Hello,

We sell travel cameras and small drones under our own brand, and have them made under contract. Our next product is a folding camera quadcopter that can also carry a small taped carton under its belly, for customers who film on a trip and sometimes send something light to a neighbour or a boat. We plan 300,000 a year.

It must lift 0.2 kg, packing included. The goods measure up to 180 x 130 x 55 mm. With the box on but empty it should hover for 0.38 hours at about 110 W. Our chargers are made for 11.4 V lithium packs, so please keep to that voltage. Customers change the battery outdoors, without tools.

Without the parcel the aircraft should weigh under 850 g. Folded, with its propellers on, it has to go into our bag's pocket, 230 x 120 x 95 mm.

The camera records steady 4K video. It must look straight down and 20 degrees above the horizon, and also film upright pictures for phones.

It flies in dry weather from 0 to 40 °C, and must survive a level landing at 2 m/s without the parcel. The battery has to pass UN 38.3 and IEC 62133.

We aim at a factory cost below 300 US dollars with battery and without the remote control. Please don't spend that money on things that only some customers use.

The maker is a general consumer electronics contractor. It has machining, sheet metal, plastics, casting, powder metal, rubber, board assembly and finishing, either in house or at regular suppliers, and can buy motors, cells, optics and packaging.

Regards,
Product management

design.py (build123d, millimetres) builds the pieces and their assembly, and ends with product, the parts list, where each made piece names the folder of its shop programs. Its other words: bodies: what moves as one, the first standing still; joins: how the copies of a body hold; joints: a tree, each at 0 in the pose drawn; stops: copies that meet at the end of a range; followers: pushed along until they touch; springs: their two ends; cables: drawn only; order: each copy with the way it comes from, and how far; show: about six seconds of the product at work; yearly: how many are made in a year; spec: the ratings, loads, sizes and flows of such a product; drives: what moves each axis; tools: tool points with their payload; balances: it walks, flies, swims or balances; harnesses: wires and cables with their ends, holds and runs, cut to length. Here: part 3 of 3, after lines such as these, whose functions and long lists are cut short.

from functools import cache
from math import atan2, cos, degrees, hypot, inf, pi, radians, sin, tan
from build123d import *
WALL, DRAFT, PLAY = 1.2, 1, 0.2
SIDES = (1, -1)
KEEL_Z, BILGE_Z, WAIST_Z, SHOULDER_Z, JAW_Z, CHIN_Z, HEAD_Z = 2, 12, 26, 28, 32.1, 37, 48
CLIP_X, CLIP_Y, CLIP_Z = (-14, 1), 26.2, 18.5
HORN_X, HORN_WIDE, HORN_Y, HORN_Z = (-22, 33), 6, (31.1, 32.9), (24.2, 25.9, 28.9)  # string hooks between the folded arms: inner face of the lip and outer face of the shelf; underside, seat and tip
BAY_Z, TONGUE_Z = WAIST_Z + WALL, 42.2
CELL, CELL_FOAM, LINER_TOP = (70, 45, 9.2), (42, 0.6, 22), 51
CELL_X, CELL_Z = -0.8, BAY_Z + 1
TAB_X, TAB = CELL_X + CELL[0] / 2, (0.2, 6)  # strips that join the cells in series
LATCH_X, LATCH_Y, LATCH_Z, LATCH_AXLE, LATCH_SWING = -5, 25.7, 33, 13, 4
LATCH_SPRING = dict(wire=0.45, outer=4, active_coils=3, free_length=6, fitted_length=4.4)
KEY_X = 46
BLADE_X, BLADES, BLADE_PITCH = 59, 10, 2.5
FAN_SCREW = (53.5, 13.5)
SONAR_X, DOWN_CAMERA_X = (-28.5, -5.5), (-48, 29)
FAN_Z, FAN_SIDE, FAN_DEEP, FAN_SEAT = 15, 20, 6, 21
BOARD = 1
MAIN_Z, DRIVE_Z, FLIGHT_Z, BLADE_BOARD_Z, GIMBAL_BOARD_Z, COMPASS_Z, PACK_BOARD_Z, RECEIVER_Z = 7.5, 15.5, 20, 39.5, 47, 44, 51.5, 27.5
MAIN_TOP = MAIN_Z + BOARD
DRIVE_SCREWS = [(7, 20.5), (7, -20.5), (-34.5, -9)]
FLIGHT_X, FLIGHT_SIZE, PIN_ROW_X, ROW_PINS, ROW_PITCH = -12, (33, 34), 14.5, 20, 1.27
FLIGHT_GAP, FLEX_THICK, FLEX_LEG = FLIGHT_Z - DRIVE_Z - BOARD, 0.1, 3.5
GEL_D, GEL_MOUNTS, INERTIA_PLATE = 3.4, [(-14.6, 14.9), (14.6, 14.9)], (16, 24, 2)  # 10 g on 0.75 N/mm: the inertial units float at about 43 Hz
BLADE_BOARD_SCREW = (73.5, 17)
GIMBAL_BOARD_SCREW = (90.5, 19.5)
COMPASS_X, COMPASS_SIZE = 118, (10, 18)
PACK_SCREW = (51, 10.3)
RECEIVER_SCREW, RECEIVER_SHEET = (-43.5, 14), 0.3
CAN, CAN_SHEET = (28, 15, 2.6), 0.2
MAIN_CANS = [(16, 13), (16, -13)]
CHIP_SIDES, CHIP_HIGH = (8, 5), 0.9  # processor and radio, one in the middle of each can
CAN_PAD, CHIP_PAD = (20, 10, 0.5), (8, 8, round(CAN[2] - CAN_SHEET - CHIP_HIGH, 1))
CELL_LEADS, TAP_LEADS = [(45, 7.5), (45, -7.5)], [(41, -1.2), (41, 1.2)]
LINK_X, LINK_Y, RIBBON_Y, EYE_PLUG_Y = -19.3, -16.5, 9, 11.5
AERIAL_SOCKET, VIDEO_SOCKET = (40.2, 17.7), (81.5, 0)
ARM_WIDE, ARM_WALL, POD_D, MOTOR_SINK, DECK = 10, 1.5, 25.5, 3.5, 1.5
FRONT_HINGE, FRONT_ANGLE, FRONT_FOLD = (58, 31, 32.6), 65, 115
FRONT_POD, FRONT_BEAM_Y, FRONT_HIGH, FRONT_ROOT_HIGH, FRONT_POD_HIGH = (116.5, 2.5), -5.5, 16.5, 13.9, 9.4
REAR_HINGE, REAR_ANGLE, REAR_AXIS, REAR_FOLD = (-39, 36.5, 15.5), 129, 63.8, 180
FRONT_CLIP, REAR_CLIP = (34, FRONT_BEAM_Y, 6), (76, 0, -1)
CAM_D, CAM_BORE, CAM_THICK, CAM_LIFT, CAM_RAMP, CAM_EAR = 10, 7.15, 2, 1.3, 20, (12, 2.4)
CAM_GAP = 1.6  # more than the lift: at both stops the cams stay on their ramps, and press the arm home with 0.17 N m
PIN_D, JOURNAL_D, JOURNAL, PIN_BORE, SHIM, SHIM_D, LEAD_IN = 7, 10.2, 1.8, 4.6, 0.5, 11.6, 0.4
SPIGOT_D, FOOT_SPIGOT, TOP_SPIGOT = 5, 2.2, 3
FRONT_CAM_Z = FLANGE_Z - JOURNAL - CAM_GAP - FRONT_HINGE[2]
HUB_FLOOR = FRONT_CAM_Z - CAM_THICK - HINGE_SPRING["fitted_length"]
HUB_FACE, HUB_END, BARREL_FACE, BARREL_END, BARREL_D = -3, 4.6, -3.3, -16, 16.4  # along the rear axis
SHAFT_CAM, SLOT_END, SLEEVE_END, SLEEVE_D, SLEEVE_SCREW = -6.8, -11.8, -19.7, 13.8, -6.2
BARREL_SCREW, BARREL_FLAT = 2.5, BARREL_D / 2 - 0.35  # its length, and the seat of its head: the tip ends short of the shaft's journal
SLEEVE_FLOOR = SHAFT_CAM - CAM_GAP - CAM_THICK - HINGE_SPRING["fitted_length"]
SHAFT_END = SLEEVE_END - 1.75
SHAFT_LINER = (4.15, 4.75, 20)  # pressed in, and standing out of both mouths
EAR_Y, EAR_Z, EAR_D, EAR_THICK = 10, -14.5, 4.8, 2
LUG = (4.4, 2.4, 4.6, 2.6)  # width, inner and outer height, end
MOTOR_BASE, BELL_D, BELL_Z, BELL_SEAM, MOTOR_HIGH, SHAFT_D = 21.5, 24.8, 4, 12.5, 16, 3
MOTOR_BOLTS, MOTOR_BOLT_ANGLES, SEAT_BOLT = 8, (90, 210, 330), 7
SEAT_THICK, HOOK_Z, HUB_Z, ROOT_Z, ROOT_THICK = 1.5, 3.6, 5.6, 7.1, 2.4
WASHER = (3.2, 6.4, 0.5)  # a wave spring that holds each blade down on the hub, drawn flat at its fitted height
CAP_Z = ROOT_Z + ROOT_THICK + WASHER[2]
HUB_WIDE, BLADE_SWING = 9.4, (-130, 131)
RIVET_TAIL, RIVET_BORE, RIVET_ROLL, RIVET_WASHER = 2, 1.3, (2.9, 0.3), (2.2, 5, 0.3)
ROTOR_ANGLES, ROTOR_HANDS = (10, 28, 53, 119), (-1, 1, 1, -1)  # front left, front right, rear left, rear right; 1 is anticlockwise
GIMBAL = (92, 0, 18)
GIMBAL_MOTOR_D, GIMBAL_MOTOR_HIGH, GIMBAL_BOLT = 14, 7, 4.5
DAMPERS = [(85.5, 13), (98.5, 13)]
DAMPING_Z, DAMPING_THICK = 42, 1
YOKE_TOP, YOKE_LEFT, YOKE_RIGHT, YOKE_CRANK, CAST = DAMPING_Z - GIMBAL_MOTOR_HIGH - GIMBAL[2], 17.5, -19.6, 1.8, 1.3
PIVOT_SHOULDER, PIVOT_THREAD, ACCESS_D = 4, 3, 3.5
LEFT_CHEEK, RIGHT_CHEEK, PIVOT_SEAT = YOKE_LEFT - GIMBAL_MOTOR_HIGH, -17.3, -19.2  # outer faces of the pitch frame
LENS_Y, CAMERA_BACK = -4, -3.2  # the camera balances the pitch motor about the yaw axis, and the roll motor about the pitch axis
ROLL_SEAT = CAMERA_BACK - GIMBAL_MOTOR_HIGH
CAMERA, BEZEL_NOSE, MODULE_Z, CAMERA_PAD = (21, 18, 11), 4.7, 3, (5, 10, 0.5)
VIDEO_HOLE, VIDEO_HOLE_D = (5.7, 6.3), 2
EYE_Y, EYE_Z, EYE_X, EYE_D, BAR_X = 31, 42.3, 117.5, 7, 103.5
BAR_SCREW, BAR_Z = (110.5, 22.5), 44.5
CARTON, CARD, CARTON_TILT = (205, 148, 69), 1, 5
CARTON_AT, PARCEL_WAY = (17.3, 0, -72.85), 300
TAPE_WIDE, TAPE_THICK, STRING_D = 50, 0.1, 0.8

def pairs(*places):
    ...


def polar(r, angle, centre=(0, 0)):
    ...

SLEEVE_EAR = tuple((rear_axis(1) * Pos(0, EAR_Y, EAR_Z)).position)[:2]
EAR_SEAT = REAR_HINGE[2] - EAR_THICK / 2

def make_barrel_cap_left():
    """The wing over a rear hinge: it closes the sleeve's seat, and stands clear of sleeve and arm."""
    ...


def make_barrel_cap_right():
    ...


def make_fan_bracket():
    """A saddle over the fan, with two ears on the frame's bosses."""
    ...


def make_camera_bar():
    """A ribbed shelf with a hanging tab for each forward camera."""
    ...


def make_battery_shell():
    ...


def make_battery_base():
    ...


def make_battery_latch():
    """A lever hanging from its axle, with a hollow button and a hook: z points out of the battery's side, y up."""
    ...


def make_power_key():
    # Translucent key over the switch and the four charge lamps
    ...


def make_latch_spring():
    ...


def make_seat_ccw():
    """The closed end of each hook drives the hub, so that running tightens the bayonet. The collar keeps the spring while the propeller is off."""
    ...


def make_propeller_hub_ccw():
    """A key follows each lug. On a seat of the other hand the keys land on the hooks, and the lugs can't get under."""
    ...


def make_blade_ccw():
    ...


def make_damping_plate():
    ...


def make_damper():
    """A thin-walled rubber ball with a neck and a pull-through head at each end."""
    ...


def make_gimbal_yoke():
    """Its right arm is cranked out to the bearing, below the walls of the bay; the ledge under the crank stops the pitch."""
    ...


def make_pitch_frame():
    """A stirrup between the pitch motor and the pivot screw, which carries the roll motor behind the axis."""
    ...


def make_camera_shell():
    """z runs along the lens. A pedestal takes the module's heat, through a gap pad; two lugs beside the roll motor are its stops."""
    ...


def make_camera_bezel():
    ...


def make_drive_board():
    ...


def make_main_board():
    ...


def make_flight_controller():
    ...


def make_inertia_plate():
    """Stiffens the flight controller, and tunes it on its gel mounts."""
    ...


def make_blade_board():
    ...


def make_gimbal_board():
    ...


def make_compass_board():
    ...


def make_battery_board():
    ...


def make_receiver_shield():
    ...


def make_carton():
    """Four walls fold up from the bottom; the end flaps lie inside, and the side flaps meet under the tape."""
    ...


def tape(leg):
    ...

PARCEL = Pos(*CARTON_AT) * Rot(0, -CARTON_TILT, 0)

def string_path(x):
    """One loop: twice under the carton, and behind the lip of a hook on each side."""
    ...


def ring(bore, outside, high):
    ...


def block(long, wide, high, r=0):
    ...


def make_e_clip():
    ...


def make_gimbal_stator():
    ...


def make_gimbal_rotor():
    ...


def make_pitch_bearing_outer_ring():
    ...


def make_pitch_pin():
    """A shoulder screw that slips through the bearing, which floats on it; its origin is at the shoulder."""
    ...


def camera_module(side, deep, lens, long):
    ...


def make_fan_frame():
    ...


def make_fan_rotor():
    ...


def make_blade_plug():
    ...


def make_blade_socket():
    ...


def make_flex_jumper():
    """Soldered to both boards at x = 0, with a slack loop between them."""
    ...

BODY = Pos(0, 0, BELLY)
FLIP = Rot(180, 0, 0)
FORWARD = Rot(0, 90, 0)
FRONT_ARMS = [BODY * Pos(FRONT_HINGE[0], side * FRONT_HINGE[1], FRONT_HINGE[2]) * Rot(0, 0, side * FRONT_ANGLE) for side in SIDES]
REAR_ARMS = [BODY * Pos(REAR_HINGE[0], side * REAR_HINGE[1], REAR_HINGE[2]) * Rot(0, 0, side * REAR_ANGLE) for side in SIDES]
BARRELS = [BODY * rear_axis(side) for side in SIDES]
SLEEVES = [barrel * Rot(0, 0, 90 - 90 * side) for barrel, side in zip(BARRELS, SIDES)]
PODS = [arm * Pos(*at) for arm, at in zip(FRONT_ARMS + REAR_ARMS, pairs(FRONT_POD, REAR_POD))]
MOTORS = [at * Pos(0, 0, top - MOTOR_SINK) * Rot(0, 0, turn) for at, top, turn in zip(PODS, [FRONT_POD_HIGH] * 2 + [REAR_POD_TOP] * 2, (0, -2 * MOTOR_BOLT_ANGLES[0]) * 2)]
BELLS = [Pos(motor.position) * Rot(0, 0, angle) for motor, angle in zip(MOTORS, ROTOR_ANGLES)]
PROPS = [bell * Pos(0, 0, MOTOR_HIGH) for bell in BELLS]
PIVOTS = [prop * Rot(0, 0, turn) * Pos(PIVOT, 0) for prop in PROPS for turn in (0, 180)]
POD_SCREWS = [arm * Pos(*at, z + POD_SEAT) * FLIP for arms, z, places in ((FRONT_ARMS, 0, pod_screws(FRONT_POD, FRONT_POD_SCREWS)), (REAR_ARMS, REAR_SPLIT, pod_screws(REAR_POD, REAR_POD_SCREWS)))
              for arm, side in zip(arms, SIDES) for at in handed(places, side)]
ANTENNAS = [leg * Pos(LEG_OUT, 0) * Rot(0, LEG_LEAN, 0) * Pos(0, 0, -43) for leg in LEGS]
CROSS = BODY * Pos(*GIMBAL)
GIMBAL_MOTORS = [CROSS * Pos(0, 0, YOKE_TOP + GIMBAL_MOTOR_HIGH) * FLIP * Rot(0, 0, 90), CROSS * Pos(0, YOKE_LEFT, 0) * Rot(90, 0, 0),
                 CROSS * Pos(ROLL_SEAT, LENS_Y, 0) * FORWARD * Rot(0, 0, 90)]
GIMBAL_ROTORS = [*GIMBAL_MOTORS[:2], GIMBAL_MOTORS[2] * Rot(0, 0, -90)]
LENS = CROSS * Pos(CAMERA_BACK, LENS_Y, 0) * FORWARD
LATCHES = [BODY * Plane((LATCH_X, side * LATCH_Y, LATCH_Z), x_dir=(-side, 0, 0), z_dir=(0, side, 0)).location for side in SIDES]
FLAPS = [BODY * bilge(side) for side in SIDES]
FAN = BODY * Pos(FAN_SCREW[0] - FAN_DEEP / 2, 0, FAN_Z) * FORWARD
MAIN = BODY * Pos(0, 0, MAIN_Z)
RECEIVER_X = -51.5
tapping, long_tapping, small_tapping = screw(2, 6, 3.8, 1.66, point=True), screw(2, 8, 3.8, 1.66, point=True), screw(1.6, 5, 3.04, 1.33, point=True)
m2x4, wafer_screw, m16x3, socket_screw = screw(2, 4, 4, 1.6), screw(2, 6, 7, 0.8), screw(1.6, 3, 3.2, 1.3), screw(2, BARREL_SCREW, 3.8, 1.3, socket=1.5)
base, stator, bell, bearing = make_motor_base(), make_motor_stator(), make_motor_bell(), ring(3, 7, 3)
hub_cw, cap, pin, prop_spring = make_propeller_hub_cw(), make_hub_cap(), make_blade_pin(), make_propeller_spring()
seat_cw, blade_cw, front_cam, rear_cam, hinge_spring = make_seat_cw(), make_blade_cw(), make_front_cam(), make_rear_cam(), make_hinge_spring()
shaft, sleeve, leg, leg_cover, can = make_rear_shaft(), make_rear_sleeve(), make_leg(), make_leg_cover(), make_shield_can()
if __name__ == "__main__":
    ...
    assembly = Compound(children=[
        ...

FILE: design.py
        *[place * small_tapping for place in POD_SCREWS],  # Pod screw
        BODY * make_barrel_cap_left(),  # Barrel cap left-1
        BODY * make_barrel_cap_right(),  # Barrel cap right-1
        *[place * shaft for place in BARRELS],  # Rear shaft
        *[place * Pos(0, 0, SHAFT_END - 0.8) * ring(*SHAFT_LINER) for place in BARRELS],  # Shaft liner
        *[place * sleeve for place in SLEEVES],  # Rear sleeve
        *[BODY * Pos(*at, EAR_SEAT + EAR_THICK) * tapping for at in pairs(SLEEVE_EAR)],  # Sleeve screw
        *[place * Pos(0, 0, SHAFT_CAM - CAM_GAP) * rear_cam for place in SLEEVES],  # Rear cam
        *[place * Pos(0, 0, SLEEVE_FLOOR) * hinge_spring for place in BARRELS],  # Hinge spring
        *[place * Pos(0, 0, SLEEVE_END - 0.72) * make_e_clip() for place in BARRELS],  # E-clip
        *[place * Pos(0, -BARREL_FLAT - 0.02, SLEEVE_SCREW) * Rot(90, 0, 0) * socket_screw for place in SLEEVES],  # Barrel screw
        *[arm * Pos(0, 0, -LUG[2] - WALL) * FLIP * m16x3 for arm in REAR_ARMS],  # Root screw
        *[place * base for place in MOTORS],  # Motor base
        *[place * stator for place in MOTORS],  # Motor stator
        *[place * Pos(0, 0, z) * bearing for place in MOTORS for z in (1.2, 9.5)],  # Motor bearing
        *[place * bell for place in BELLS],  # Motor bell
        *[place * Pos(*polar(MOTOR_BOLTS, a), -DECK) * FLIP * m2x4 for place in MOTORS for a in MOTOR_BOLT_ANGLES],  # Motor screw
        *[place * seat_cw for place, hand in zip(PROPS, ROTOR_HANDS) if hand < 0],  # Seat CW
        *[place * make_seat_ccw() for place, hand in zip(PROPS, ROTOR_HANDS) if hand > 0],  # Seat CCW
        *[place * Pos(side * SEAT_BOLT, 0, SEAT_THICK) * m2x4 for place in PROPS for side in SIDES],  # Seat screw
        *[place * Pos(0, 0, SEAT_THICK) * prop_spring for place in PROPS],  # Propeller spring
        *[place * hub_cw for place, hand in zip(PROPS, ROTOR_HANDS) if hand < 0],  # Propeller hub CW
        *[place * make_propeller_hub_ccw() for place, hand in zip(PROPS, ROTOR_HANDS) if hand > 0],  # Propeller hub CCW
        *[place * Pos(0, 0, CAP_Z) * cap for place in PROPS],  # Hub cap
        *[place * Pos(0, 0, ROOT_Z + ROOT_THICK) * ring(*WASHER) for place in PIVOTS],  # Wave washer
        *[place * pin for place in PIVOTS],  # Blade pin
        *[place * Pos(0, 0, HUB_Z - RIVET_WASHER[2]) * ring(*RIVET_WASHER) for place in PIVOTS],  # Rivet washer
        *[place * Pos(0, 0, ROOT_Z) * blade_cw for k, place in enumerate(PIVOTS) if ROTOR_HANDS[k // 2] < 0],  # Blade CW
        *[place * Pos(0, 0, ROOT_Z) * make_blade_ccw() for k, place in enumerate(PIVOTS) if ROTOR_HANDS[k // 2] > 0],  # Blade CCW
        BODY * Pos(0, 0, DRIVE_Z) * make_drive_board(),  # Drive board-1
        *[BODY * Pos(*at, DRIVE_Z + BOARD) * tapping for at in DRIVE_SCREWS],  # Drive board screw
        *[BODY * Pos(FLIGHT_X, 0, DRIVE_Z + BOARD) * Rot(0, 0, turn) * Pos(PIN_ROW_X, 0) * make_flex_jumper() for turn in (0, 180)],  # Flex jumper
        *[BODY * Pos(FLIGHT_X + x, y, DRIVE_Z + BOARD) * ring(0, GEL_D, FLIGHT_GAP) for x, y in pairs(*GEL_MOUNTS)],  # Gel mount
        BODY * Pos(FLIGHT_X, 0, FLIGHT_Z - INERTIA_PLATE[2]) * make_inertia_plate(),  # Inertia plate-1
        BODY * Pos(FLIGHT_X, 0, FLIGHT_Z) * make_flight_controller(),  # Flight controller-1
        BODY * Pos(FLIGHT_X, 0, FLIGHT_Z + BOARD) * Rot(0, 0, 90) * can,  # Shield can-1
        MAIN * Pos(0, 0, BOARD) * FLIP * make_main_board(),  # Main board-1
        *[MAIN * Pos(*at) * FLIP * can for at in MAIN_CANS],  # Shield can
        *[MAIN * Pos(*at, -CAN[2]) * FLIP * block(*CAN_PAD) for at in MAIN_CANS],  # Thermal pad
        *[MAIN * Pos(*at, -CHIP_HIGH) * FLIP * block(*CHIP_PAD) for at in MAIN_CANS],  # Chip pad
        MAIN * Pos(*MAIN_CANS[1]) * FLIP * block(CHIP_SIDES[0], CHIP_SIDES[0], CHIP_HIGH),  # Video processor-1
        MAIN * Pos(*MAIN_CANS[0]) * FLIP * block(CHIP_SIDES[1], CHIP_SIDES[1], CHIP_HIGH),  # Radio chip-1
        *[MAIN * Pos(x, 0) * FLIP * camera_module(7, 1, 10, 7) for x in SONAR_X],  # Ultrasonic transducer
        *[MAIN * Pos(x, 0) * FLIP * camera_module(7, 3.8, 5, 6) for x in DOWN_CAMERA_X],  # Downward camera
        BODY * Pos(0, 0, BLADE_BOARD_Z) * make_blade_board(),  # Blade board-1
        BODY * Pos(BLADE_X, 0, BLADE_BOARD_Z + BOARD) * make_blade_plug(),  # Blade plug-1
        *[BODY * Pos(*at, BLADE_BOARD_Z + BOARD) * tapping for at in pairs(BLADE_BOARD_SCREW)],  # Blade board screw
        FAN * make_fan_frame(),  # Fan frame-1
        FAN * make_fan_rotor(),  # Fan rotor-1
        BODY * Pos(FAN_SCREW[0], 0, FAN_SEAT) * make_fan_bracket(),  # Fan bracket-1
        *[BODY * Pos(*at, FAN_SEAT + WALL) * tapping for at in pairs(FAN_SCREW)],  # Fan screw
        BODY * Pos(RECEIVER_X, 0, RECEIVER_Z + BOARD) * camera_module(20, 6, 2, 6.6),  # Satellite receiver-1
        BODY * Pos(0, 0, RECEIVER_Z + BOARD - RECEIVER_SHEET) * make_receiver_shield(),  # Receiver shield-1
        *[BODY * Pos(*at, RECEIVER_Z + BOARD - RECEIVER_SHEET) * FLIP * tapping for at in pairs(RECEIVER_SCREW)],  # Receiver screw
        BODY * make_camera_bar(),  # Camera bar-1
        *[BODY * Pos(BAR_X, side * EYE_Y, EYE_Z) * FORWARD * camera_module(5.5, 3.5, 4.4, 7.8) for side in SIDES],  # Forward camera
        *[BODY * Pos(EYE_X - 1.5, side * EYE_Y, EYE_Z) * FORWARD * ring(0, EYE_D - PLAY, 1) for side in SIDES],  # Eye glass
        *[BODY * Pos(*at, BAR_Z + CAST) * tapping for at in pairs(BAR_SCREW)],  # Bar screw
        BODY * Pos(COMPASS_X, 0, COMPASS_Z) * make_compass_board(),  # Compass board-1
        BODY * Pos(COMPASS_X, 0, COMPASS_Z + BOARD) * tapping,  # Compass screw-1
        BODY * Pos(0, 0, GIMBAL_BOARD_Z) * make_gimbal_board(),  # Gimbal board-1
        *[BODY * Pos(*at, GIMBAL_BOARD_Z + BOARD) * tapping for at in pairs(GIMBAL_BOARD_SCREW)],  # Gimbal board screw
        BODY * Pos(GIMBAL[0], 0, DAMPING_Z) * make_damping_plate(),  # Damping plate-1
        *[BODY * Pos(*at, CHIN_Z + WALL) * make_damper() for at in pairs(*DAMPERS)],  # Damper
        *[place * make_gimbal_stator() for place in GIMBAL_MOTORS],  # Gimbal stator
        *[place * make_gimbal_rotor() for place in GIMBAL_ROTORS],  # Gimbal rotor
        *[place * Pos(side * GIMBAL_BOLT, 0, -thick) * FLIP * m16x3 for place, thick in zip(GIMBAL_MOTORS, (DAMPING_THICK, CAST, CAST)) for side in SIDES],  # Stator screw
        *[place * Pos(side * GIMBAL_BOLT, 0, GIMBAL_MOTOR_HIGH + CAST) * m16x3 for place in GIMBAL_ROTORS for side in SIDES],  # Rotor screw
        CROSS * make_gimbal_yoke(),  # Gimbal yoke-1
        CROSS * make_pitch_frame(),  # Pitch frame-1
        CROSS * Pos(0, YOKE_RIGHT, 0) * Rot(90, 0, 0) * make_pitch_bearing_outer_ring(),  # Pitch bearing outer ring-1
        CROSS * Pos(0, YOKE_RIGHT, 0) * Rot(90, 0, 0) * ring(3, 4.3, 3),  # Pitch bearing inner ring-1
        CROSS * Pos(0, PIVOT_SEAT, 0) * Rot(90, 0, 0) * make_pitch_pin(),  # Pitch pin-1
        LENS * make_camera_shell(),  # Camera shell-1
        LENS * Pos(*VIDEO_HOLE) * ring(0.8, VIDEO_HOLE_D - 0.05, CAST),  # Lead bush-1
        LENS * Pos(0, 0, MODULE_Z - CAMERA_PAD[2]) * block(*CAMERA_PAD),  # Camera pad-1
        LENS * Pos(0, 0, MODULE_Z) * camera_module(13, 8, 11, 12.6),  # Camera module-1
        LENS * Pos(0, 0, CAMERA[2]) * make_camera_bezel(),  # Camera bezel-1
        BODY * make_battery_shell(),  # Battery shell-1
        BODY * make_battery_base(),  # Battery base-1
        *[BODY * Pos(CELL_X, 0, CELL_Z + k * CELL[2]) * block(*CELL, 2.5) for k in range(3)],  # Cell
        *[BODY * Pos(LATCH_X, side * (CELL[1] + CELL_FOAM[1]) / 2, LINER_TOP - CELL_FOAM[2]) * block(*CELL_FOAM) for side in SIDES],  # Cell foam
        *[BODY * Pos(TAB_X + TAB[0] / 2, y, z) * block(*TAB, 13) for y, z in ((16, 30), (-16, 30 + CELL[2]))],  # Cell link
        BODY * Pos(TAB_X + TAB[0] / 2, CELL_LEADS[1][1], 30) * block(*TAB, 22),  # Minus strip-1
        BODY * Pos(0, 0, PACK_BOARD_Z) * make_battery_board(),  # Battery board-1
        *[BODY * Pos(*at, PACK_BOARD_Z + BOARD) * tapping for at in pairs(PACK_SCREW)],  # Battery board screw
        BODY * Pos(BLADE_X, 0, TONGUE_Z + PLAY) * make_blade_socket(),  # Blade socket-1
        BODY * Pos(KEY_X, 0, PACK_BOARD_Z + BOARD) * make_power_key(),  # Power key-1
        *[place * make_battery_latch() for place in LATCHES],  # Battery latch
        *[place * Pos(0, 0, 2.9 - LATCH_SPRING["fitted_length"]) * make_latch_spring() for place in LATCHES],  # Latch spring
        BODY * PARCEL * make_carton(),  # Carton-1
        BODY * PARCEL * tape(41),  # Bottom tape-1
        BODY * PARCEL * Pos(0, 0, CARTON[2]) * FLIP * tape(27),  # Top tape-1
    ])


# ---- Product
def spot(place, x=0, y=0, z=0):
    return [round(v, 3) for v in (place * Pos(x, y, z)).position]


def heading(place, x=0, y=0, z=1):
    return [round(v, 5) for v in ((place * Pos(x, y, z)).position - place.position).normalized()]


def copies(name, count, first=1):
    return [f"{name}-{k}" for k in range(first, first + count)]


def made(material, finish, *names, **more):
    return {name: {"folder": name.lower().replace(" ", "_"), "material": material, "finish": finish, **more} for name in names}


def bought(what, material, finish, grams, **more):
    return {"bought": what, "material": material, "finish": finish, "grams": grams, **more}


def tapped(d, pitch, *runs):
    return [{"male": False, "d": d, "pitch": pitch, "from": list(a), "to": list(b)} for a, b in runs]


def male(d, pitch, long):
    return [{"male": True, "d": d, "pitch": pitch, "from": [0, 0, 0], "to": [0, 0, -long]}]


def put(names, way=None, travel=40, **more):
    return {"put": [names] if isinstance(names, str) else names, **({"from": list(way), "travel": travel} if way else {}), **more}


def group(name, *steps):
    return {"group": name, "steps": list(steps)}


def joint(name, kind, on, at, axis, **more):
    return {"name": name, "type": kind, "on": on, "moves": name, "at": at, "axis": list(axis), **more}


def stowed(k):
    """For folding, the parcel is off, a propeller's hub stands across its arm and both blades point to the root."""
    return {"parcel": PARCEL_WAY, ROTORS[k]: SIDES[k % 2] * (FRONT_ANGLE, REAR_ANGLE)[k // 2] + 90 - ROTOR_ANGLES[k], f"blade {2 * k + 1}": 90, f"blade {2 * k + 2}": -90}


UP, DOWN, FORE, AFT, LEFT, RIGHT = (0, 0, 1), (0, 0, -1), (1, 0, 0), (-1, 0, 0), (0, 1, 0), (0, -1, 0)
GREY, DARK = "#676c72 plastic", "#2c2e32 plastic"
MOTOR = "brushless outrunner motor 2008, 1400 KV, 12 V, 10 A peak, shaft 3"
GIMBAL_MOTOR = "brushless gimbal motor 14 x 7, 5 V 0.3 A, with ball bearings and Hall angle sensor"

FAN_UNIT = "axial fan 20 x 20 x 6 with brushless motor, 5 V 0.4 W"
HANDS = ("left", "right")
ROTORS = [f"rotor {end} {hand}" for end in ("front", "rear") for hand in HANDS]
ARMS = [f"{end} arm {hand}" for end in ("front", "rear") for hand in HANDS]
SEATS = ("Seat CW-1", "Seat CCW-1", "Seat CCW-2", "Seat CW-2")
HUBS = [seat.replace("Seat", "Propeller hub") for seat in SEATS]
ROTOR_BLADES = copies("Blade CW", 2) + copies("Blade CCW", 4) + copies("Blade CW", 2, 3)

pieces = {
    **made("PC-ABS", GREY, "Middle frame", "Top cover", "Hinge cover left", "Hinge cover right", "Fan bracket", "Barrel cap left", "Barrel cap right"),
    **made("PA6", GREY, "Leg", "Leg cover"),
    **made("PC-ABS V0", GREY, "Battery shell", "Battery base"),
    **made("PA6-GF30", GREY, *[f"{end} {part} {hand}" for end in ("Front", "Rear") for part in ("arm", "lid", "pod cover") for hand in HANDS]),
    **made("PA6-GF30", DARK, "Seat CW", "Seat CCW", "Propeller hub CW", "Propeller hub CCW", "Hub cap", "Blade CW", "Blade CCW"),
    **made("PC-ABS", DARK, "Camera bezel"),
    **made("acetal (POM)", GREY, "Battery latch"),
    **made("PET", DARK, "Hinge shim"),
    **made("TPU", GREY, "Port flap", "Rear foot"),
    **made("PC", "#e0405a plastic", "Arm lens"),
    **made("PC", "#e4e6e8 plastic", "Tail lens"),
    **made("silicone", "#8a8f95 plastic", "Power key"),
    **made("silicone", "black rubber", "Damper"),
    **made("rubber EPDM", "black rubber", "Leg sole"),
    **made("aluminium A380", "#8d8b84 paint", "Heat plate"),
    **made("aluminium A380", "aluminium", "Camera bar"),
    **made("aluminium A380", "#55595e paint", "Gimbal yoke", "Camera shell"),
    **made("aluminium A380", "#55595e paint", "Pitch frame", threads=tapped(2, 0.4, ((0, PIVOT_SEAT, 0), (0, RIGHT_CHEEK + CAST, 0)))),
    **made("aluminium A380", "#676c72 paint", "Hinge flange left", "Hinge flange right"),
    **made("stainless steel 420", "steel", "Hinge pin", threads=tapped(2, 0.4, ((0, 0, -FOOT_SPIGOT), (0, 0, 6)))),
    **made("stainless steel 420", "steel", "Rear sleeve", threads=tapped(2, 0.4, ((0, -SLEEVE_D / 2, SLEEVE_SCREW), (0, -JOURNAL_D / 2, SLEEVE_SCREW)))),
    **made("stainless steel 420", "steel", "Rear shaft", threads=tapped(1.6, 0.35, ((-LUG[2], 0, 0), (-LUG[1], 0, 0)))),
    **made("stainless steel 420", "steel", "Front cam", "Rear cam"),
    **made("spring steel", "steel", "Hinge spring"),
    **made("stainless steel 304", "stainless steel", "Propeller spring", "Latch spring", "Receiver shield"),
    **made("stainless steel 304", "stainless steel", "Blade pin", set=True),
    **made("nickel silver", "nickel silver", "Shield can"),
    **made("stainless steel 304", "#2c2e32 paint", "Inertia plate"),
    **made("aluminium 5052-H32", "black anodised aluminium", "Damping plate"),
    **made("FR4", "black plastic", "Drive board", "Flight controller", "Main board", "Blade board", "Gimbal board", "Compass board", "Battery board", "Lamp board"),
    **made("card", "#b8935f paint", "Carton"),
    **{name: bought("paper packing tape 50 mm", "paper", "#bd9060 paint", 1.5, flexible=True) for name in ("Bottom tape", "Top tape")},
    **{f"{name} screw": {"bought": "TAPPING 2x6"} for name in ("Cover", "Chin", "Plate", "Sleeve", "Drive board", "Blade board", "Fan", "Receiver", "Bar", "Compass", "Gimbal board", "Battery board")},
    # All machine screws come with a patch of thread lock
    **{f"{name} screw": {"bought": "ISO7045 M2x4"} for name in ("Motor", "Seat")},
    **{f"{name} screw": {"bought": "ISO7045 M1.6x3"} for name in ("Root", "Stator", "Rotor")},
    "Long plate screw": {"bought": "TAPPING 2x8"},
    **{f"{name} screw": {"bought": "TAPPING 1.6x5"} for name in ("Hinge cover", "Pod")},
    "Hinge screw": bought("wafer head screw M2 x 6, head 7 x 0.8", "steel", "blackened steel", 0.35, threads=male(2, 0.4, 6)),
    "Barrel screw": bought("low head socket screw M2 x 2.5, head 3.8 x 1.3", "steel", "blackened steel", 0.15, threads=male(2, 0.4, BARREL_SCREW)),
    "Shaft liner": bought("PTFE tube 3/16 inch, 0.3 wall, 20 long", "PTFE", "#e4e6e8 plastic", 0.17),
    "Wave washer": bought("wave spring washer 3.2 x 6.4, 0.1 thick, 0.9 free, 8 N at 0.5", "stainless steel", "stainless steel", 0.02),
    "Rivet washer": {"bought": "ISO7089 M2"},
    "E-clip": {"bought": "DIN6799 6"},
    **{f"Pitch bearing {name} ring": bought("flanged ball bearing F683, 3 x 7 x 3", "bearing steel", "steel", grams) for name, grams in (("outer", 0.4), ("inner", 0.15))},
    "Pitch pin": bought("precision shoulder screw 3 x 4, M2 x 3", "stainless steel", "stainless steel", 0.45, threads=male(2, 0.4, PIVOT_THREAD)),
    "Motor base": bought(MOTOR, "aluminium", "black anodised aluminium", 3.5, threads=tapped(2, 0.4, *[((*polar(MOTOR_BOLTS, a), 0), (*polar(MOTOR_BOLTS, a), 3)) for a in MOTOR_BOLT_ANGLES])),
    "Motor stator": bought(MOTOR, "copper on silicon steel", "copper", 14),
    "Motor bearing": bought(MOTOR, "steel", "steel", 0.45),
    "Motor bell": bought(MOTOR, "aluminium and steel", "aluminium", 13, threads=tapped(2, 0.4, *[((side * SEAT_BOLT, 0, MOTOR_HIGH), (side * SEAT_BOLT, 0, 13.2)) for side in SIDES])),
    "Gimbal stator": bought(GIMBAL_MOTOR, "aluminium and copper", "#55595e paint", 2.6, threads=tapped(1.6, 0.35, *[((side * GIMBAL_BOLT, 0, 0), (side * GIMBAL_BOLT, 0, 2.6)) for side in SIDES])),
    "Gimbal rotor": bought(GIMBAL_MOTOR, "aluminium and steel", "#55595e paint", 2.4, threads=tapped(1.6, 0.35, *[((side * GIMBAL_BOLT, 0, GIMBAL_MOTOR_HIGH), (side * GIMBAL_BOLT, 0, 4.8)) for side in SIDES])),
    "Fan frame": bought(FAN_UNIT, "PBT", "black plastic", 1.8),
    "Fan rotor": bought(FAN_UNIT, "PBT", "black plastic", 1.2),
    "Cell": bought("lithium polymer pouch cell 9.2 x 45 x 70, 3.8 V 3.83 Ah, 7 C, 12 C peak", "lithium polymer, with plated copper tabs", "aluminium", 66),
    "Cell foam": bought("adhesive foam tape 22 x 0.8, 42 long, drawn squeezed", "foam", "black rubber", 0.1),
    **{name: bought(f"nickel-plated copper strip 0.2 x 6 x {long}", "copper", "nickel silver", long / 100) for name, long in (("Cell link", 13), ("Minus strip", 22))},
    "Lead bush": bought("silicone sleeve 0.8 x 2 x 1.3", "silicone", "black rubber", 0.01),
    "Blade plug": bought("battery blade header, 10 ways at 2.5 mm, 9 A a way", "nylon and plated copper", "black plastic", 2),
    "Blade socket": bought("battery blade receptacle, 10 ways at 2.5 mm, 9 A a way", "nylon and plated copper", "black plastic", 3),
    "Flex jumper": bought("polyimide flex jumper, 20 ways at 1.27 mm, 14 long, solder ends", "polyimide and copper", "#b5722a plastic", 0.07, flexible=True),
    "Gel mount": bought("silicone gel mount 3.4 x 3.5, 0.15 N/mm, adhesive at both ends", "silicone", "#d8dadc plastic", 0.03),
    "Antenna": bought("printed dipole antenna 2.4 GHz, 33 x 5", "FR4", "black plastic", 0.3),
    "Satellite receiver": bought("GPS and GLONASS receiver module with ceramic patch and compass, 20 x 20 x 6, 3.3 V", "ceramic", "#c9a98c paint", 9),
    "Ultrasonic transducer": bought("ultrasonic transducer 10 x 7, 40 kHz", "aluminium", DARK, 0.8),
    "Downward camera": bought("VGA camera module 7 x 7, reflowable", "plastic and glass", "black plastic", 0.5),
    "Forward camera": bought("VGA camera module 5.5 x 5.5 x 7.8, with lead", "plastic and glass", "black plastic", 0.4),
    "Camera module": bought("4K camera module, 1/2.3 inch 12 MP, with lens, inertial sensor and FPD-Link III serialiser", "plastic and glass", "black plastic", 7),
    "Eye glass": bought("glass window 6.8 x 1", "glass", "clear", 0.09),
    **{name: bought(f"soft thermal gap pad {long} x {wide} x {free}, 6 W/m K, drawn squeezed", "silicone", "#7c8794 plastic", grams)
       for name, (long, wide, _), free, grams in (("Thermal pad", CAN_PAD, 0.75, 0.45), ("Chip pad", CHIP_PAD, 2, 0.4), ("Camera pad", CAMERA_PAD, 0.75, 0.12))},
    "Video processor": bought("video processor chip with stacked memory, 8 x 8, 2.5 W", "epoxy and silicon", "black plastic", 0.2),
    "Radio chip": bought("2.4 GHz transceiver chip with amplifiers, 5 x 5, 1 W", "epoxy and silicon", "black plastic", 0.07),
}

FRAME, COVER, STRIPS = "Middle frame-1", "Top cover-1", ["Minus strip-1", *copies("Cell link", 2)]
CHIPS = ["Radio chip-1", "Video processor-1"]
bodies = {
    "frame": [FRAME],
    "parcel": ["Carton-1", "Bottom tape-1", "Top tape-1"],
    "fan": ["Fan rotor-1"],
    "gimbal yaw": ["Gimbal yoke-1", "Gimbal rotor-1", "Gimbal stator-2", "Pitch bearing outer ring-1", *copies("Rotor screw", 2), *copies("Stator screw", 2, 3)],
    "gimbal pitch": ["Pitch frame-1", "Gimbal rotor-2", "Gimbal stator-3", "Pitch bearing inner ring-1", "Pitch pin-1", *copies("Rotor screw", 2, 3), *copies("Stator screw", 2, 5)],
    "gimbal roll": ["Camera shell-1", "Gimbal rotor-3", "Camera module-1", "Camera pad-1", "Camera bezel-1", "Lead bush-1", *copies("Rotor screw", 2, 5)],
    "battery": ["Battery base-1", "Battery shell-1", "Battery board-1", "Blade socket-1", "Power key-1", *copies("Cell", 3), *copies("Cell foam", 2), *STRIPS, *copies("Battery board screw", 2), *copies("Latch spring", 2)],
}
joints = [
    joint("parcel", "slide", "frame", spot(BODY * PARCEL, z=CARTON[2]), heading(PARCEL, 1, 0, 0), range=[0, PARCEL_WAY], loose=True),  # tied tight, and untied to come off
    joint("fan", "hinge", "frame", spot(FAN), FORE),
    joint("gimbal yaw", "hinge", "frame", spot(GIMBAL_MOTORS[0]), UP, range=[-20, 20]),
    joint("gimbal pitch", "hinge", "gimbal yaw", spot(CROSS), RIGHT, range=[-90, 30]),
    joint("gimbal roll", "hinge", "gimbal pitch", spot(CROSS, y=LENS_Y), FORE, range=[-20, 90]),
    # Lifted by hand with both latches squeezed; seated, their hooks hold it
    joint("battery", "slide", "frame", spot(BODY, z=BAY_Z), UP, range=[0, 40], comes_out=True, holds_by="hand", after={f"latch {hand}": LATCH_SWING for hand in HANDS}),
]
# The minus strip passes the upper cells on insulating tape
joins = [
    ["Tail lens-1", FRAME, "glue"], ["Fan frame-1", "Fan bracket-1", "glue"], ["Satellite receiver-1", "Receiver shield-1", "glue"],
    ["Blade plug-1", "Blade board-1", "solder"], ["Blade socket-1", "Battery board-1", "solder"], ["Shield can-1", "Flight controller-1", "solder"],
    ["Battery shell-1", "Battery base-1", "weld"], ["Cell-1", "Battery base-1", "glue"], ["Cell-2", "Cell-1", "glue"], ["Cell-3", "Cell-2", "glue"],
    ["Minus strip-1", "Cell-1", "solder"], *[[f"Cell link-{n}", f"Cell-{n + k}", "solder"] for n in (1, 2) for k in (0, 1)],
    ["Lead bush-1", "Camera shell-1", "glue"], ["Camera module-1", "Camera bezel-1", "glue"], ["Camera bezel-1", "Camera shell-1", "glue"],
    ["Camera pad-1", "Camera shell-1", "glue"], ["Pitch bearing outer ring-1", "Gimbal yoke-1", "press"],
    ["Inertia plate-1", "Flight controller-1", "glue"], *[[name, other, "glue"] for name in copies("Gel mount", 4) for other in ("Drive board-1", "Flight controller-1")],
    ["Bottom tape-1", "Carton-1", "glue"], ["Top tape-1", "Carton-1", "glue"],
    *[[name, other, "snap"] for name in copies("Damper", 4) for other in (FRAME, "Damping plate-1")],
]
drives = [{"joint": "fan", "by": ["Fan frame-1", "Fan rotor-1"], "rated": 0.0002, "peak": 0.0004, "speed": 72000}]
drives += [{"joint": f"gimbal {axis}", "by": [f"Gimbal stator-{n}", f"Gimbal rotor-{n}"], "rated": 0.006, "peak": 0.012, "speed": 90} for n, axis in enumerate(("yaw", "pitch", "roll"), 1)]
stops, followers, springs, arm_steps, propeller_steps = [], [], [], [], []

for k, (rotor, arm) in enumerate(zip(ROTORS, ARMS)):
    n, pins, blades = k + 1, copies("Blade pin", 2, 2 * k + 1), ROTOR_BLADES[2 * k:2 * k + 2]
    shell, lid, cover = [f"{arm.capitalize().replace('arm', part)}-1" for part in ("arm", "lid", "pod cover")]
    fixed, bolts = [f"Motor base-{n}", f"Motor stator-{n}", *copies("Motor bearing", 2, 2 * k + 1)], copies("Motor screw", 3, 3 * k + 1)
    washers, burrs, cover_screws = [copies(name, 2, 2 * k + 1) for name in ("Wave washer", "Rivet washer", "Pod screw")]
    bodies[arm] = [shell, lid, cover, *fixed, *bolts, *cover_screws]
    bodies[rotor] = [f"Motor bell-{n}", SEATS[k], f"Propeller spring-{n}", HUBS[k], f"Hub cap-{n}", *pins, *washers, *burrs, *copies("Seat screw", 2, 2 * k + 1)]
    joins += [[lid, shell, "weld"], [HUBS[k], SEATS[k], "snap"], [f"Propeller spring-{n}", SEATS[k], "press"],
              *[[name, other, "stake"] for name, burr in zip(pins, burrs) for other in (burr, HUBS[k])]]
    drives.append({"joint": rotor, "by": [f"Motor stator-{n}", f"Motor bell-{n}"], "rated": 0.04, "peak": 0.068, "speed": 54000})
    side, hand = SIDES[k % 2], HANDS[k % 2]
    steps = [put(shell), put([*fixed, f"Motor bell-{n}"], UP), put(bolts, DOWN), put(SEATS[k], UP), put(copies("Seat screw", 2, 2 * k + 1), UP)]
    if k < 2:
        place, cam, flange = FRONT_ARMS[k], f"front cam {hand}", f"Hinge flange {hand}-1"
        bodies[arm] += [f"{name}-{n}" for name in ("Leg", "Leg cover", "Leg sole", "Antenna", "Arm lens", "Lamp board", "Hinge spring")]
        bodies[cam] = [f"Front cam-{n}"]
        joints += [joint(arm, "hinge", "frame", spot(place), (0, 0, side), range=[0, FRONT_FOLD], after={**stowed(k), **stowed(k + 2), ARMS[k + 2]: REAR_FOLD},
                         lifted=True, holds_by=[f"Front cam-{n}", f"Hinge pin-{n}"]),
                   joint(cam, "slide", arm, spot(place, z=FRONT_CAM_Z), UP, range=[-CAM_LIFT, 0])]
        followers.append({"joint": cam, "between": [f"Front cam-{n}", f"Hinge pin-{n}"], "toward": 1})
        springs.append({"copy": f"Hinge spring-{n}", "from": [arm, spot(place, z=HUB_FLOOR)], "to": [cam, spot(place, z=FRONT_CAM_Z - CAM_THICK)]})
        stops += [{"joint": arm, "at": 0, "between": [shell, FRAME]}, {"joint": arm, "at": FRONT_FOLD, "between": [shell, flange]}]
        joins += [[f"Leg cover-{n}", f"Leg-{n}", "weld"], [f"Hinge pin-{n}", flange, "press"], [f"Arm lens-{n}", shell, "glue"], [f"Lamp board-{n}", cover, "glue"],
                  [cover, f"Leg-{n}", "weld"], *[[other, f"Leg-{n}", "glue"] for other in (f"Leg sole-{n}", f"Antenna-{n}")]]
        arm_steps += [group(f"leg {hand}", put(f"Leg-{n}"), put(f"Antenna-{n}", heading(place, 0, 1, 0)), put(f"Leg cover-{n}", heading(place, 0, 1, 0)), put(f"Leg sole-{n}", DOWN),
                            put(cover, UP), put(f"Lamp board-{n}", UP)),
                      group(arm, *steps, put(f"Arm lens-{n}", heading(place, 1, 0, 0)), put(lid, DOWN), put(f"@leg {hand}", DOWN), put(cover_screws, DOWN)),
                      group(f"hinge {hand}", put(flange), put(f"Hinge pin-{n}", DOWN)),
                      put(f"Hinge shim-{n}", UP), put(f"@{arm}", UP), put(f"Hinge spring-{n}", UP), put(f"Front cam-{n}", UP), put(f"@hinge {hand}", UP), put(f"Hinge screw-{n}", DOWN)]
    else:
        m, place, cam = k - 1, BARRELS[k - 2], f"rear cam {hand}"
        out = heading(place)
        bodies[arm] += [f"Rear shaft-{m}", f"Shaft liner-{m}", f"E-clip-{m}", f"Root screw-{m}"]
        bodies[cam] = [f"Rear cam-{m}"]
        joints += [joint(arm, "hinge", "frame", spot(place), heading(place, z=-side), range=[0, REAR_FOLD], after=stowed(k), lifted=True, holds_by=[f"Rear cam-{m}", f"Rear shaft-{m}"]),
                   joint(cam, "slide", "frame", spot(place, z=SHAFT_CAM), out, range=[-CAM_LIFT, 0])]
        followers.append({"joint": cam, "between": [f"Rear cam-{m}", f"Rear shaft-{m}"], "toward": 1})
        springs.append({"copy": f"Hinge spring-{n}", "from": ["frame", spot(place, z=SLEEVE_FLOOR)], "to": [cam, spot(place, z=SHAFT_CAM - CAM_GAP - CAM_THICK)]})
        stops += [{"joint": arm, "at": at, "between": [f"Rear shaft-{m}", f"Rear sleeve-{m}"]} for at in (0, REAR_FOLD)]
        joins += [[f"Barrel cap {hand}-1", FRAME, "weld"], [f"Shaft liner-{m}", f"Rear shaft-{m}", "press"]]
        arm_steps[:0] = [group(f"barrel {hand}", put(f"Rear sleeve-{m}"), put(f"Hinge spring-{n}", out), put(f"Rear cam-{m}", out), put(f"Rear shaft-{m}", out), put(f"E-clip-{m}", DOWN),
                               put(f"Shaft liner-{m}", heading(place, z=-1))),
                         put(f"@barrel {hand}", UP), put(f"Barrel screw-{m}", heading(place, 0, -side, 0), 10), put(f"Sleeve screw-{m}", UP), put(f"Barrel cap {hand}-1", UP),
                         group(arm, *steps, put(lid, DOWN), put(cover, DOWN), put(cover_screws, DOWN)), put(f"@{arm}", out), put(f"Root screw-{m}", DOWN)]
    joints.append(joint(rotor, "hinge", arm, spot(MOTORS[k]), UP))
    for b, name in enumerate(blades, 2 * k + 1):
        bodies[f"blade {b}"] = [name]
        joints.append(joint(f"blade {b}", "hinge", rotor, spot(PIVOTS[b - 1], z=ROOT_Z), UP, range=sorted(ROTOR_HANDS[k] * angle for angle in BLADE_SWING)))
    propeller_steps += [group(f"propeller {n}", put(HUBS[k]), put(blades, UP), put(washers, UP), put(f"Hub cap-{n}", UP), put(pins, UP), put(burrs, DOWN)), put(f"Propeller spring-{n}", UP),
                        put(f"@propeller {n}", UP, 12, turn={"at": spot(PROPS[k]), "axis": UP, "angle": 45 * ROTOR_HANDS[k]})]

for n, (hand, place) in enumerate(zip(HANDS, LATCHES), 1):
    bodies[f"latch {hand}"] = [f"Battery latch-{n}"]
    joints.append(joint(f"latch {hand}", "hinge", "battery", spot(place, 0, LATCH_AXLE, WALL / 2), heading(place, 1, 0, 0), range=[0, LATCH_SWING]))
    springs.append({"copy": f"Latch spring-{n}", "from": ["battery", spot(place, z=2.9 - LATCH_SPRING["fitted_length"])], "to": [f"latch {hand}", spot(place, z=2.9)]})
    stops += [{"joint": f"latch {hand}", "at": at, "between": [f"Battery latch-{n}", other]} for at, other in ((0, "Battery shell-1"), (LATCH_SWING, "Battery base-1"))]
    joins += [[f"Port flap-{n}", FRAME, "snap"], [f"Cell foam-{n}", "Cell-2", "glue"], [f"Rear foot-{n}", "Heat plate-1", "glue"], [f"Eye glass-{n}", FRAME, "glue"], [f"Forward camera-{n}", "Camera bar-1", "glue"],
              [f"Thermal pad-{n}", "Heat plate-1", "glue"], [f"Chip pad-{n}", CHIPS[n - 1], "glue"], *[[f"Flex jumper-{n}", other, "solder"] for other in ("Drive board-1", "Flight controller-1")],
              *[[name, "Main board-1", "solder"] for name in (CHIPS[n - 1], f"Shield can-{n + 1}", f"Ultrasonic transducer-{n}", f"Downward camera-{n}")]]

order = [
    put(FRAME), put("Tail lens-1", DOWN), put(copies("Eye glass", 2), FORE), *arm_steps,
    group("fan", put("Fan bracket-1"), put(["Fan frame-1", "Fan rotor-1"], DOWN)), put("@fan", UP, 60), put(copies("Fan screw", 2), UP),
    group("main", put("Main board-1"), put(CHIPS, DOWN), put(copies("Chip pad", 2), DOWN),
          put(copies("Shield can", 2, 2) + copies("Ultrasonic transducer", 2) + copies("Downward camera", 2), DOWN)), put("@main", DOWN),
    group("belly", put("Heat plate-1"), put(copies("Thermal pad", 2), UP), put(copies("Rear foot", 2), DOWN)), put("@belly", DOWN),
    put(copies("Plate screw", 6) + copies("Long plate screw", 2), DOWN), *[put(f"Port flap-{n}", heading(place, z=-1), 8) for n, place in enumerate(FLAPS, 1)],
    group("flight", put("Flight controller-1"), put("Shield can-1", UP), put("Inertia plate-1", DOWN)),
    group("drive", put("Drive board-1"), put(copies("Flex jumper", 2) + copies("Gel mount", 4), UP), put("@flight", UP)), put("@drive", path=[[0, 0, 20], [-8, 0, 0], [0, 0, 30]]),
    put(copies("Drive board screw", 3), UP),
    group("blades", put("Blade board-1"), put("Blade plug-1", UP)), put("@blades", UP), put(copies("Blade board screw", 2), UP),
    put(copies("Damper", 4), UP), put("Damping plate-1", UP),
    group("lens", put("Camera bezel-1"), put("Camera module-1", AFT)),
    group("camera", put(["Gimbal stator-3", "Gimbal rotor-3"]), put("Camera shell-1", FORE), put("Lead bush-1", FORE), put(copies("Rotor screw", 2, 5), FORE),
          put("Camera pad-1", FORE), put("@lens", FORE)),
    group("pitch", put("Pitch frame-1"), put(["Gimbal stator-2", "Gimbal rotor-2"], LEFT), put(copies("Rotor screw", 2, 3), RIGHT), put("@camera", FORE), put(copies("Stator screw", 2, 5), AFT)),
    group("gimbal", put("Gimbal yoke-1"), put(["Pitch bearing outer ring-1", "Pitch bearing inner ring-1"], RIGHT), put(["Gimbal stator-1", "Gimbal rotor-1"], UP),
          put(copies("Rotor screw", 2), DOWN), put("@pitch", DOWN), put("Pitch pin-1", RIGHT), put(copies("Stator screw", 2, 3), LEFT)),
    put("@gimbal", DOWN), put(copies("Stator screw", 2), UP),
    group("eyes", put("Camera bar-1"), put(copies("Forward camera", 2), FORE)), put("@eyes", path=[[-1.5, 0, 0], [0, 0, 40]]), put(copies("Bar screw", 2), UP),
    put("Compass board-1", UP), put("Compass screw-1", UP), put("Gimbal board-1", UP), put(copies("Gimbal board screw", 2), UP),
    group("receiver", put("Receiver shield-1"), put("Satellite receiver-1", UP)),
    group("cover", put(COVER), put("@receiver", DOWN), put(copies("Receiver screw", 2), DOWN)), put("@cover", UP),
    put(copies("Chin screw", 4), DOWN), put(["Hinge cover left-1", "Hinge cover right-1"], DOWN), put(copies("Hinge cover screw", 2), DOWN), put(copies("Cover screw", 6), UP),
    group("gauge", put("Battery board-1"), put("Blade socket-1", DOWN)),
    group("shell", put("Battery shell-1"), put("Power key-1", DOWN)),
    *[group(f"latch {n}", put(f"Battery latch-{n}"), put(f"Latch spring-{n}", heading(place, z=-1))) for n, place in enumerate(LATCHES, 1)],
    group("cells", put("Cell-1"), put("Cell-2", UP), put("Cell-3", UP), put(STRIPS, FORE), put("Cell foam-1", LEFT), put("Cell foam-2", RIGHT)),
    group("battery", put("Battery base-1"), put("@cells", UP), put("@latch 1", UP), put("@latch 2", UP),
          put("@gauge", UP), put(copies("Battery board screw", 2), UP), put("@shell", UP)),
    put("@battery", UP), *propeller_steps,
    group("parcel", put("Carton-1"), put("Bottom tape-1", heading(PARCEL, z=-1), 50), put("Top tape-1", heading(PARCEL))), put("@parcel", DOWN),
]


# ---- Wiring
# VBAT  11.4 V, 10 A hovering, 24 A at the motors' rating, 41 A for a moment: three cells, battery board (40 A fuse, switches in the plus
#       line, one ground, power key), blades, two AWG16 leads, drive board
# +5V   2 A, and 2.7 A with the gimbal stalled: 3 A step-down on the drive board; flight controller (flex jumpers), arm lamps, main board and gimbal board (flat cables)
# +3V3  made on each board for its own chips, and for the receiver, compass, cameras and Hall sensors plugged to it; core rails beside their chips
# Rotor motors: one STSPIN32F0A, six FETs and a shunt that trips at 15.6 A each on the drive board, sensorless, three leads through each arm
# Gimbal motors: one STSPIN233 each on the gimbal board, whose controller reads their Hall sensors by the gimbal harness,
#       and the camera's inertial sensor by the back channel of the video lead
# Fan: switched on the main board. There are no brakes, and the motors are stopped by radio or by the power key
def socket(board_name, ref, **more):
    return {"board": board_name, "ref": ref, **more}


def coax_plug(on, at, angle, **more):
    """A plug on one of a board's U.FL sockets."""
    return {"on": on, "by": "U.FL", "at": spot(BODY * Pos(*at), z=1.25), "out": UP, "exit": (*polar(1, angle), 0), "row": (*polar(1, angle + 90), 0), **more}


def lead(on, place, at, out, **more):
    return {"on": on, "by": "lead", "at": spot(place, *at), "out": heading(place, *out), **more}


def stuck(on, place, at, way, by="glue", **more):
    return {"by": by, "on": on, "at": spot(place, *at), "along": heading(place, *way), **more}


def clipped(by, place, at, side, **more):
    return {"by": by, "at": led(place, at, side=side)[0], "along": heading(place, *FORE), **more}


def led(place, *points, side=1):
    return [spot(place, x, side * y, z) for x, y, z in points]


def straight(nets, start, end, size, colours, amps, first=1):
    return [[net, f"{start}.{first + k}", f"{end}.{k + 1}", f"{size} {colour}", amps] for k, (net, colour) in enumerate(zip(nets.split(), colours.split()))]


def jumper(name, after, start, end, long, points, cover=None, **conductors):
    run = ["a", long, *points, "b"]
    return {"name": name, "after": after, "ends": {"a": start, "b": end}, "runs": [{"via": run, **cover} if cover else run], **conductors}


def flat(ways, amps):
    """amps in each core: the supply runs on several side by side."""
    return [{"kind": f"FFC {ways}-way 0.5 pitch", "from": "a", "to": "b", "amps": amps}]


DRIVE, MAIN_BOARD, NOSE, BLADE, PACK = "Drive board-1", "Main board-1", "Gimbal board-1", "Blade board-1", "Battery board-1"
SOLDERED, DRESSED, SIGNAL_COLOURS = {"after": "Drive board screw-1"}, {"dressed": True}, "red black white green yellow blue"
PLUGGED = {"after": "Gimbal board screw-1"}
# Leads on the undersides of the blade and battery boards, and those of lamps and antennas, are soldered on the bench before these go in
# The minus and balance leads start on the strips beside the cells that are named for them
harnesses = [
    jumper("Battery leads", "Blade board screw-1", socket(BLADE, "J2", out=AFT), socket(DRIVE, "J1", out=UP), 36, led(BODY, (52, 0, 38), (44, 0, 30)),
           wires=straight("VBAT GND", "a", "b", "AWG16 silicone", "red black", 10)),
    jumper("Gauge leads", "Blade board screw-1", socket(BLADE, "J3", out=AFT), socket(DRIVE, "J2", out=UP), 39, led(BODY, (50, -8, 37.5), (42.5, -7, 30), (40, -5, 23)),
           wires=straight("PACK_SDA PACK_SCL", "a", "b", "AWG30 silicone", "white green", 0.01)),
    jumper("Cell leads", "Battery board screw-1", lead("Cell-3", BODY, (TAB_X, 0, 50), FORE, row=RIGHT, pitch=2 * CELL_LEADS[0][1]), socket(PACK, "J1", out=AFT), 10, [],
           wires=straight("CELL3 CELL0", "a", "b", "AWG16 silicone", "red black", 10)),
    jumper("Balance leads", "Battery board screw-1", lead("Cell-2", BODY, (TAB_X + 0.8, 0, 42), UP, row=LEFT), socket(PACK, "J2", out=AFT), 13, [],
           wires=straight("CELL2 CELL1", "a", "b", "AWG30 silicone", "yellow blue", 0.05)),
    jumper("Board link", "@main", socket(DRIVE, "J3", **SOLDERED), socket(MAIN_BOARD, "J1"), 14, led(BODY, (LINK_X, -25.5, 13.5)), cables=flat(12, 0.4)),
    jumper("Fan lead", "@main", socket(MAIN_BOARD, "J8"), lead("Fan frame-1", FAN, (8.6, 8.6, 0), (0, 0, -1), row=LEFT), 21, led(BODY, (42, 1, 10), (46, 4.5, 8.5)),
           wires=straight("+5V FAN_RETURN", "a", "b", "AWG30 silicone", "red black", 0.08)),
    jumper("Receiver lead", "Drive board screw-1", socket(DRIVE, "J4"), lead("Satellite receiver-1", BODY, (RECEIVER_X - 9.3, 0, RECEIVER_Z + BOARD), DOWN, row=LEFT), 58,
           led(BODY, (-48, 1, 15), (-55, -3, 11), (-61, -1, 18)), {"cover": "sleeve"}, wires=straight("+3V3 GND GPS_TX GPS_RX TAIL_SDA TAIL_SCL", "a", "b", "AWG32 flex", SIGNAL_COLOURS, 0.05)),
    jumper("Compass lead", "Gimbal board screw-1", socket(NOSE, "J5", keyed="only its own lead reaches it"), socket("Compass board-1", "J1", out=AFT), 15, [],
           wires=straight("+3V3 GND MAG_SDA MAG_SCL", "a", "b", "AWG32 flex", SIGNAL_COLOURS, 0.01)),
    # The video lead's bare end is threaded in through the bush and soldered to the module before the bezel is glued. Both gimbal leads coil loosely round the pitch motor
    {"name": "Gimbal video", "after": "@lens",
     "ends": {"camera": lead("Camera module-1", LENS, (*VIDEO_HOLE, MODULE_Z), (0, 0, -1), by="solder", fitted_in_place=True), "video": coax_plug(NOSE, (*VIDEO_SOCKET, GIMBAL_BOARD_Z + BOARD), 180, **PLUGGED)},
     "holds": {"wall": stuck(FRAME, BODY, (77, -3.5, 35), DOWN, after="@gimbal"), "yoke": stuck("Gimbal yoke-1", CROSS, (0, 16.9, 8.6), FORE, "tape", after="@pitch"),
               "cheek": stuck("Pitch frame-1", CROSS, (-7.6, 9.8, -4.1), RIGHT, "tape", after="@camera")},
     "runs": [["video", 20, *led(BODY, (76.5, -1, 48), (76, -3, 43)), "wall", 42, *led(BODY, (74.5, -3, 28), (75.5, 3, 22), (76, 11, 20), (83, 17, 25)), "yoke",
               46, *led(CROSS, (8.5, 16.5, 2), (5, 16, -7), (-4, 16, -8), (-7.6, 13, -4.5)), "cheek", 23, *led(CROSS, (-8.5, 5, -1), (-9.5, 4, -4)), *led(LENS, (*VIDEO_HOLE, -2), (*VIDEO_HOLE, 1.5)), "camera"]],
     "cables": [{"kind": "micro coax", "d": 0.4, "from": "video", "to": "camera", "amps": 0.2}]},
    {"name": "Gimbal", "after": "@pitch",
     "ends": {"motors": socket(NOSE, "J3", **PLUGGED), "yaw": lead("Gimbal stator-1", CROSS, (-7, 0, 22.5), AFT, row=LEFT),
              "pitch": lead("Gimbal stator-2", CROSS, (-5, 15.8, 5), (-1, 0, 1), row=(1, 0, 1)),
              "roll": lead("Gimbal stator-3", CROSS, (ROLL_SEAT + 1.6, LENS_Y + 4.5, 5.4), (0, 1, 0.3), row=(0, -0.3, 1))},
     "holds": {"wall": stuck(FRAME, BODY, (75.5, 0, 35), DOWN, after="@gimbal"), "yoke": stuck("Gimbal yoke-1", CROSS, (0, 15.8, 13), FORE, "tape"),
               "cheek": stuck("Pitch frame-1", CROSS, (-8.8, 11.7, 0), UP, "tape")},
     "runs": [["motors", 33, *led(BODY, (84, 0, 55.5), (76, 0, 52), (74, 0, 44)), "wall"], ["motors", 34, *led(BODY, (84, 3, 55), (77, 3, 51), (76, 3, 44), (79, 1, 40.5)), "yaw"],
              ["wall", 40, *led(BODY, (73.5, 2, 28), (75, 9, 23.5), (81, 14, 26)), "yoke"], ["yoke", 17, *led(CROSS, (-6, 16, 12.5), (-8.5, 16, 9.5)), "pitch"],
              ["yoke", 56, *led(CROSS, (8, 14.5, 7), (9.5, 13.5, -3), (1, 13, -9.5), (-7.5, 12.5, -7)), "cheek"], ["cheek", 17, *led(CROSS, (-8.5, 9, 6)), "roll"]],
     "wires": [*[wire for k, axis in enumerate(("yaw", "pitch", "roll"))
                 for wire in straight(" ".join(f"{axis.upper()}_{core}" for core in ("U", "V", "W", "HALL")), "motors", axis, "AWG32 flex", "black " * 4, 0.2, 4 * k + 1)],
               *[[net, f"{start}.{pin + 8 * (start == 'motors')}", f"{end}.{pin}", "AWG32 flex black", 0.02]
                 for net, pin in (("+3V3", 5), ("GND", 6)) for start, end in (("motors", "yaw"), ("motors", "pitch"), ("pitch", "roll"))]]},
]

for k, (side, hand) in enumerate(zip(SIDES, HANDS)):
    n = k + 1
    ribbon = led(BODY, *[(x, RIBBON_Y, z) for x, z in ((48.2, 9.5), (48.2, 30.3), (73.5, 30.3), (73.5, 49))], side=side)
    harnesses += [
        jumper(f"Nose ribbon {hand}", "@main", socket(MAIN_BOARD, f"J{n + 1}"), socket(NOSE, f"J{n}", after="Gimbal board screw-1"), 72.5, ribbon, DRESSED, cables=flat(12, 0.5)),
        jumper(f"Forward camera lead {hand}", "Gimbal board screw-1", socket(NOSE, f"J{n + 5}", keyed="only its own lead reaches it"),
               lead(f"Forward camera-{n}", BODY, (BAR_X + 1.7, side * (EYE_Y - 2.75), EYE_Z), (0, -side, 0), row=FORE), 38,
               led(BODY, (109, EYE_PLUG_Y, 49.5), (112, 12.5, 46), (109.5, 13.5, 42), (105.2, 19, 41.5), side=side), {"cover": "twisted"},
               wires=straight(f"+3V3 GND EYE{n}_P EYE{n}_N EYE_SDA EYE_SCL", "a", "b", "AWG32 flex", SIGNAL_COLOURS, 0.08))]

    # Front arm: the wires leave the channel beside the hub, and wrap round it as the arm opens
    place, shell, out = FRONT_ARMS[k], f"Front arm {hand}-1", polar(1, side * 200)
    harnesses.append({
        "name": f"Front arm {hand}", "after": f"Motor screw-{3 * n}",
        "ends": {"motor": lead(f"Motor base-{n}", PODS[k], (*polar(MOTOR_BASE / 2, side * 200), 6.3), (*out, 0), row=heading(place, -out[1], out[0], 0)),
                 "lamp": socket(f"Lamp board-{n}", "J1", out=heading(place, -1, 0, 0), after=f"@leg {hand}"),
                 "antenna": lead(f"Antenna-{n}", ANTENNAS[k], (2, 0, 33), UP, by="solder", fitted_in_place=True, after=f"@leg {hand}"),
                 "phases": socket(DRIVE, f"P{n}", out=FORE, **SOLDERED), "lamp pads": socket(DRIVE, f"J{n + 4}", out=FORE, **SOLDERED),
                 "radio": coax_plug(MAIN_BOARD, (*pairs(AERIAL_SOCKET)[k], MAIN_TOP), side * 24, after="@main")},
        "holds": {"pod": stuck(shell, place, (84, side * FRONT_BEAM_Y, 5), FORE), "root": clipped(shell, place, FRONT_CLIP, side),
                  "wall": stuck(FRAME, BODY, (45.8, side * 20.4, 25), (0.15, 0, 1), after=f"Hinge screw-{n}")},
        "runs": [["motor", 24, "pod"], ["lamp", 43, *led(place, (115, 2.6, 1.3), (109, 1, 1.3), (102, -3, 1.6), side=side), "pod"],
                 ["antenna", 46, *led(place, (117.2, -3.5, -3), (113, -3.5, 1.3), (102, -6.5, 1.6), side=side), "pod"], ["pod", 51, "root"],
                 ["root", 61, *led(place, (19, -3.8, 6), (7, 5.5, 6), (0, 9, 6), (-9, 8, 4), side=side), "wall"],
                 ["wall", 25, *led(BODY, (41, 13, 19.3), side=side), "phases"], ["wall", 21, "lamp pads"], ["wall", 20, *led(BODY, (46.8, 19.7, 15.5), side=side), "radio"]],
        "wires": [*straight(f"M{n}_U M{n}_V M{n}_W", "phases", "motor", "AWG22 silicone", "grey white black", 5.9),
                  *straight("+5V LAMP_RETURN", "lamp pads", "lamp", "AWG30 silicone", "red black", 0.02)],
        "cables": [{"kind": "coax", "d": 0.81, "from": "radio", "to": "antenna"}]})

    # Rear arm: thin, slippery wires twist loosely in the lined shaft, which they fill by a third, and run forward in the wall's clips
    place, shell, out, m = REAR_ARMS[k], f"Rear arm {hand}-1", polar(1, side * 192), n + 2
    harnesses.append({
        "name": f"Rear arm {hand}", "after": f"Motor screw-{3 * m}",
        "ends": {"motor": lead(f"Motor base-{m}", PODS[k + 2], (*polar(MOTOR_BASE / 2, side * 192), 1.9), (*out, 0), row=heading(place, -out[1], out[0], 0)),
                 "phases": socket(DRIVE, f"P{m}", out=(0, side, 0), **SOLDERED)},
        "holds": {"pod": clipped(shell, place, REAR_CLIP, side),
                  **{f"clip {c}": clipped(FRAME, BODY, (x, CLIP_Y, CLIP_Z), side, **SOLDERED) for c, x in enumerate(CLIP_X, 1)}},
        "runs": [["motor", 24, "pod", 156, *led(place, (10, 0, 0)), *led(BARRELS[k], (0, 0, HUB_FACE), (0, 0, SHAFT_END - 1)),
                  *led(BODY, (-49, 10.5, 19), (-43, 10, 23.5), (-35, 17, 22), (-28, 19.8, 20.5), side=side), "clip 1", 15.3, "clip 2", 24, "phases"]],
        "wires": straight(f"M{m}_U M{m}_V M{m}_W", "phases", "motor", "AWG22 PTFE", "grey white black", 5.9)})
def string(x):
    """One closed loop, without its knot"""
    corners, through = string_path(x), []
    on = (["parcel"] * 2 + ["frame"] * 2 + ["parcel"] * 2) * 2
    for k, a in enumerate(corners):
        b = corners[(k + 1) % len(corners)]
        way = (b - a).normalized()
        through += [[body, spot(BODY, *p), list(way)] for body, p in ((on[k], a + way * STRING_D), (on[(k + 1) % len(on)], b - way * STRING_D))]
    return {"d": STRING_D, "finish": "#d9b77c cotton", "through": through + through[:1]}


def spun(turns):
    return {rotor: hand * 360 * turns for rotor, hand in zip(ROTORS, ROTOR_HANDS)}


product = {
    "name": "Folding camera quadcopter carrying a parcel",
    "yearly": 300000,
    "pieces": pieces, "bodies": bodies, "joins": joins, "joints": joints, "stops": stops, "followers": followers, "springs": springs,
    "cables": [string(x) for x in HORN_X], "drives": drives, "harnesses": harnesses, "order": order, "balances": True,
    "tools": [{"on": "Heat plate-1", "at": spot(BODY, CARTON_AT[0]), "payload_kg": 0.2}],
    "show": [{"move": {**spun(2), "fan": 720}, "seconds": 1.5, "steady": True},
             {"move": {**spun(5), "gimbal yaw": 18, "gimbal pitch": 25}, "seconds": 1.5, "steady": True},
             {"move": {**spun(8), "gimbal yaw": -18, "gimbal pitch": -60, "gimbal roll": 20}, "seconds": 1.5, "steady": True},
             {"move": {**spun(11), "gimbal yaw": 0, "gimbal pitch": 0, "gimbal roll": 0}, "seconds": 1.5, "steady": True}],
    "spec": {"grams": 734 + 85, "volts": 11.4, "watts": 110, "run_hours": 0.38},
}
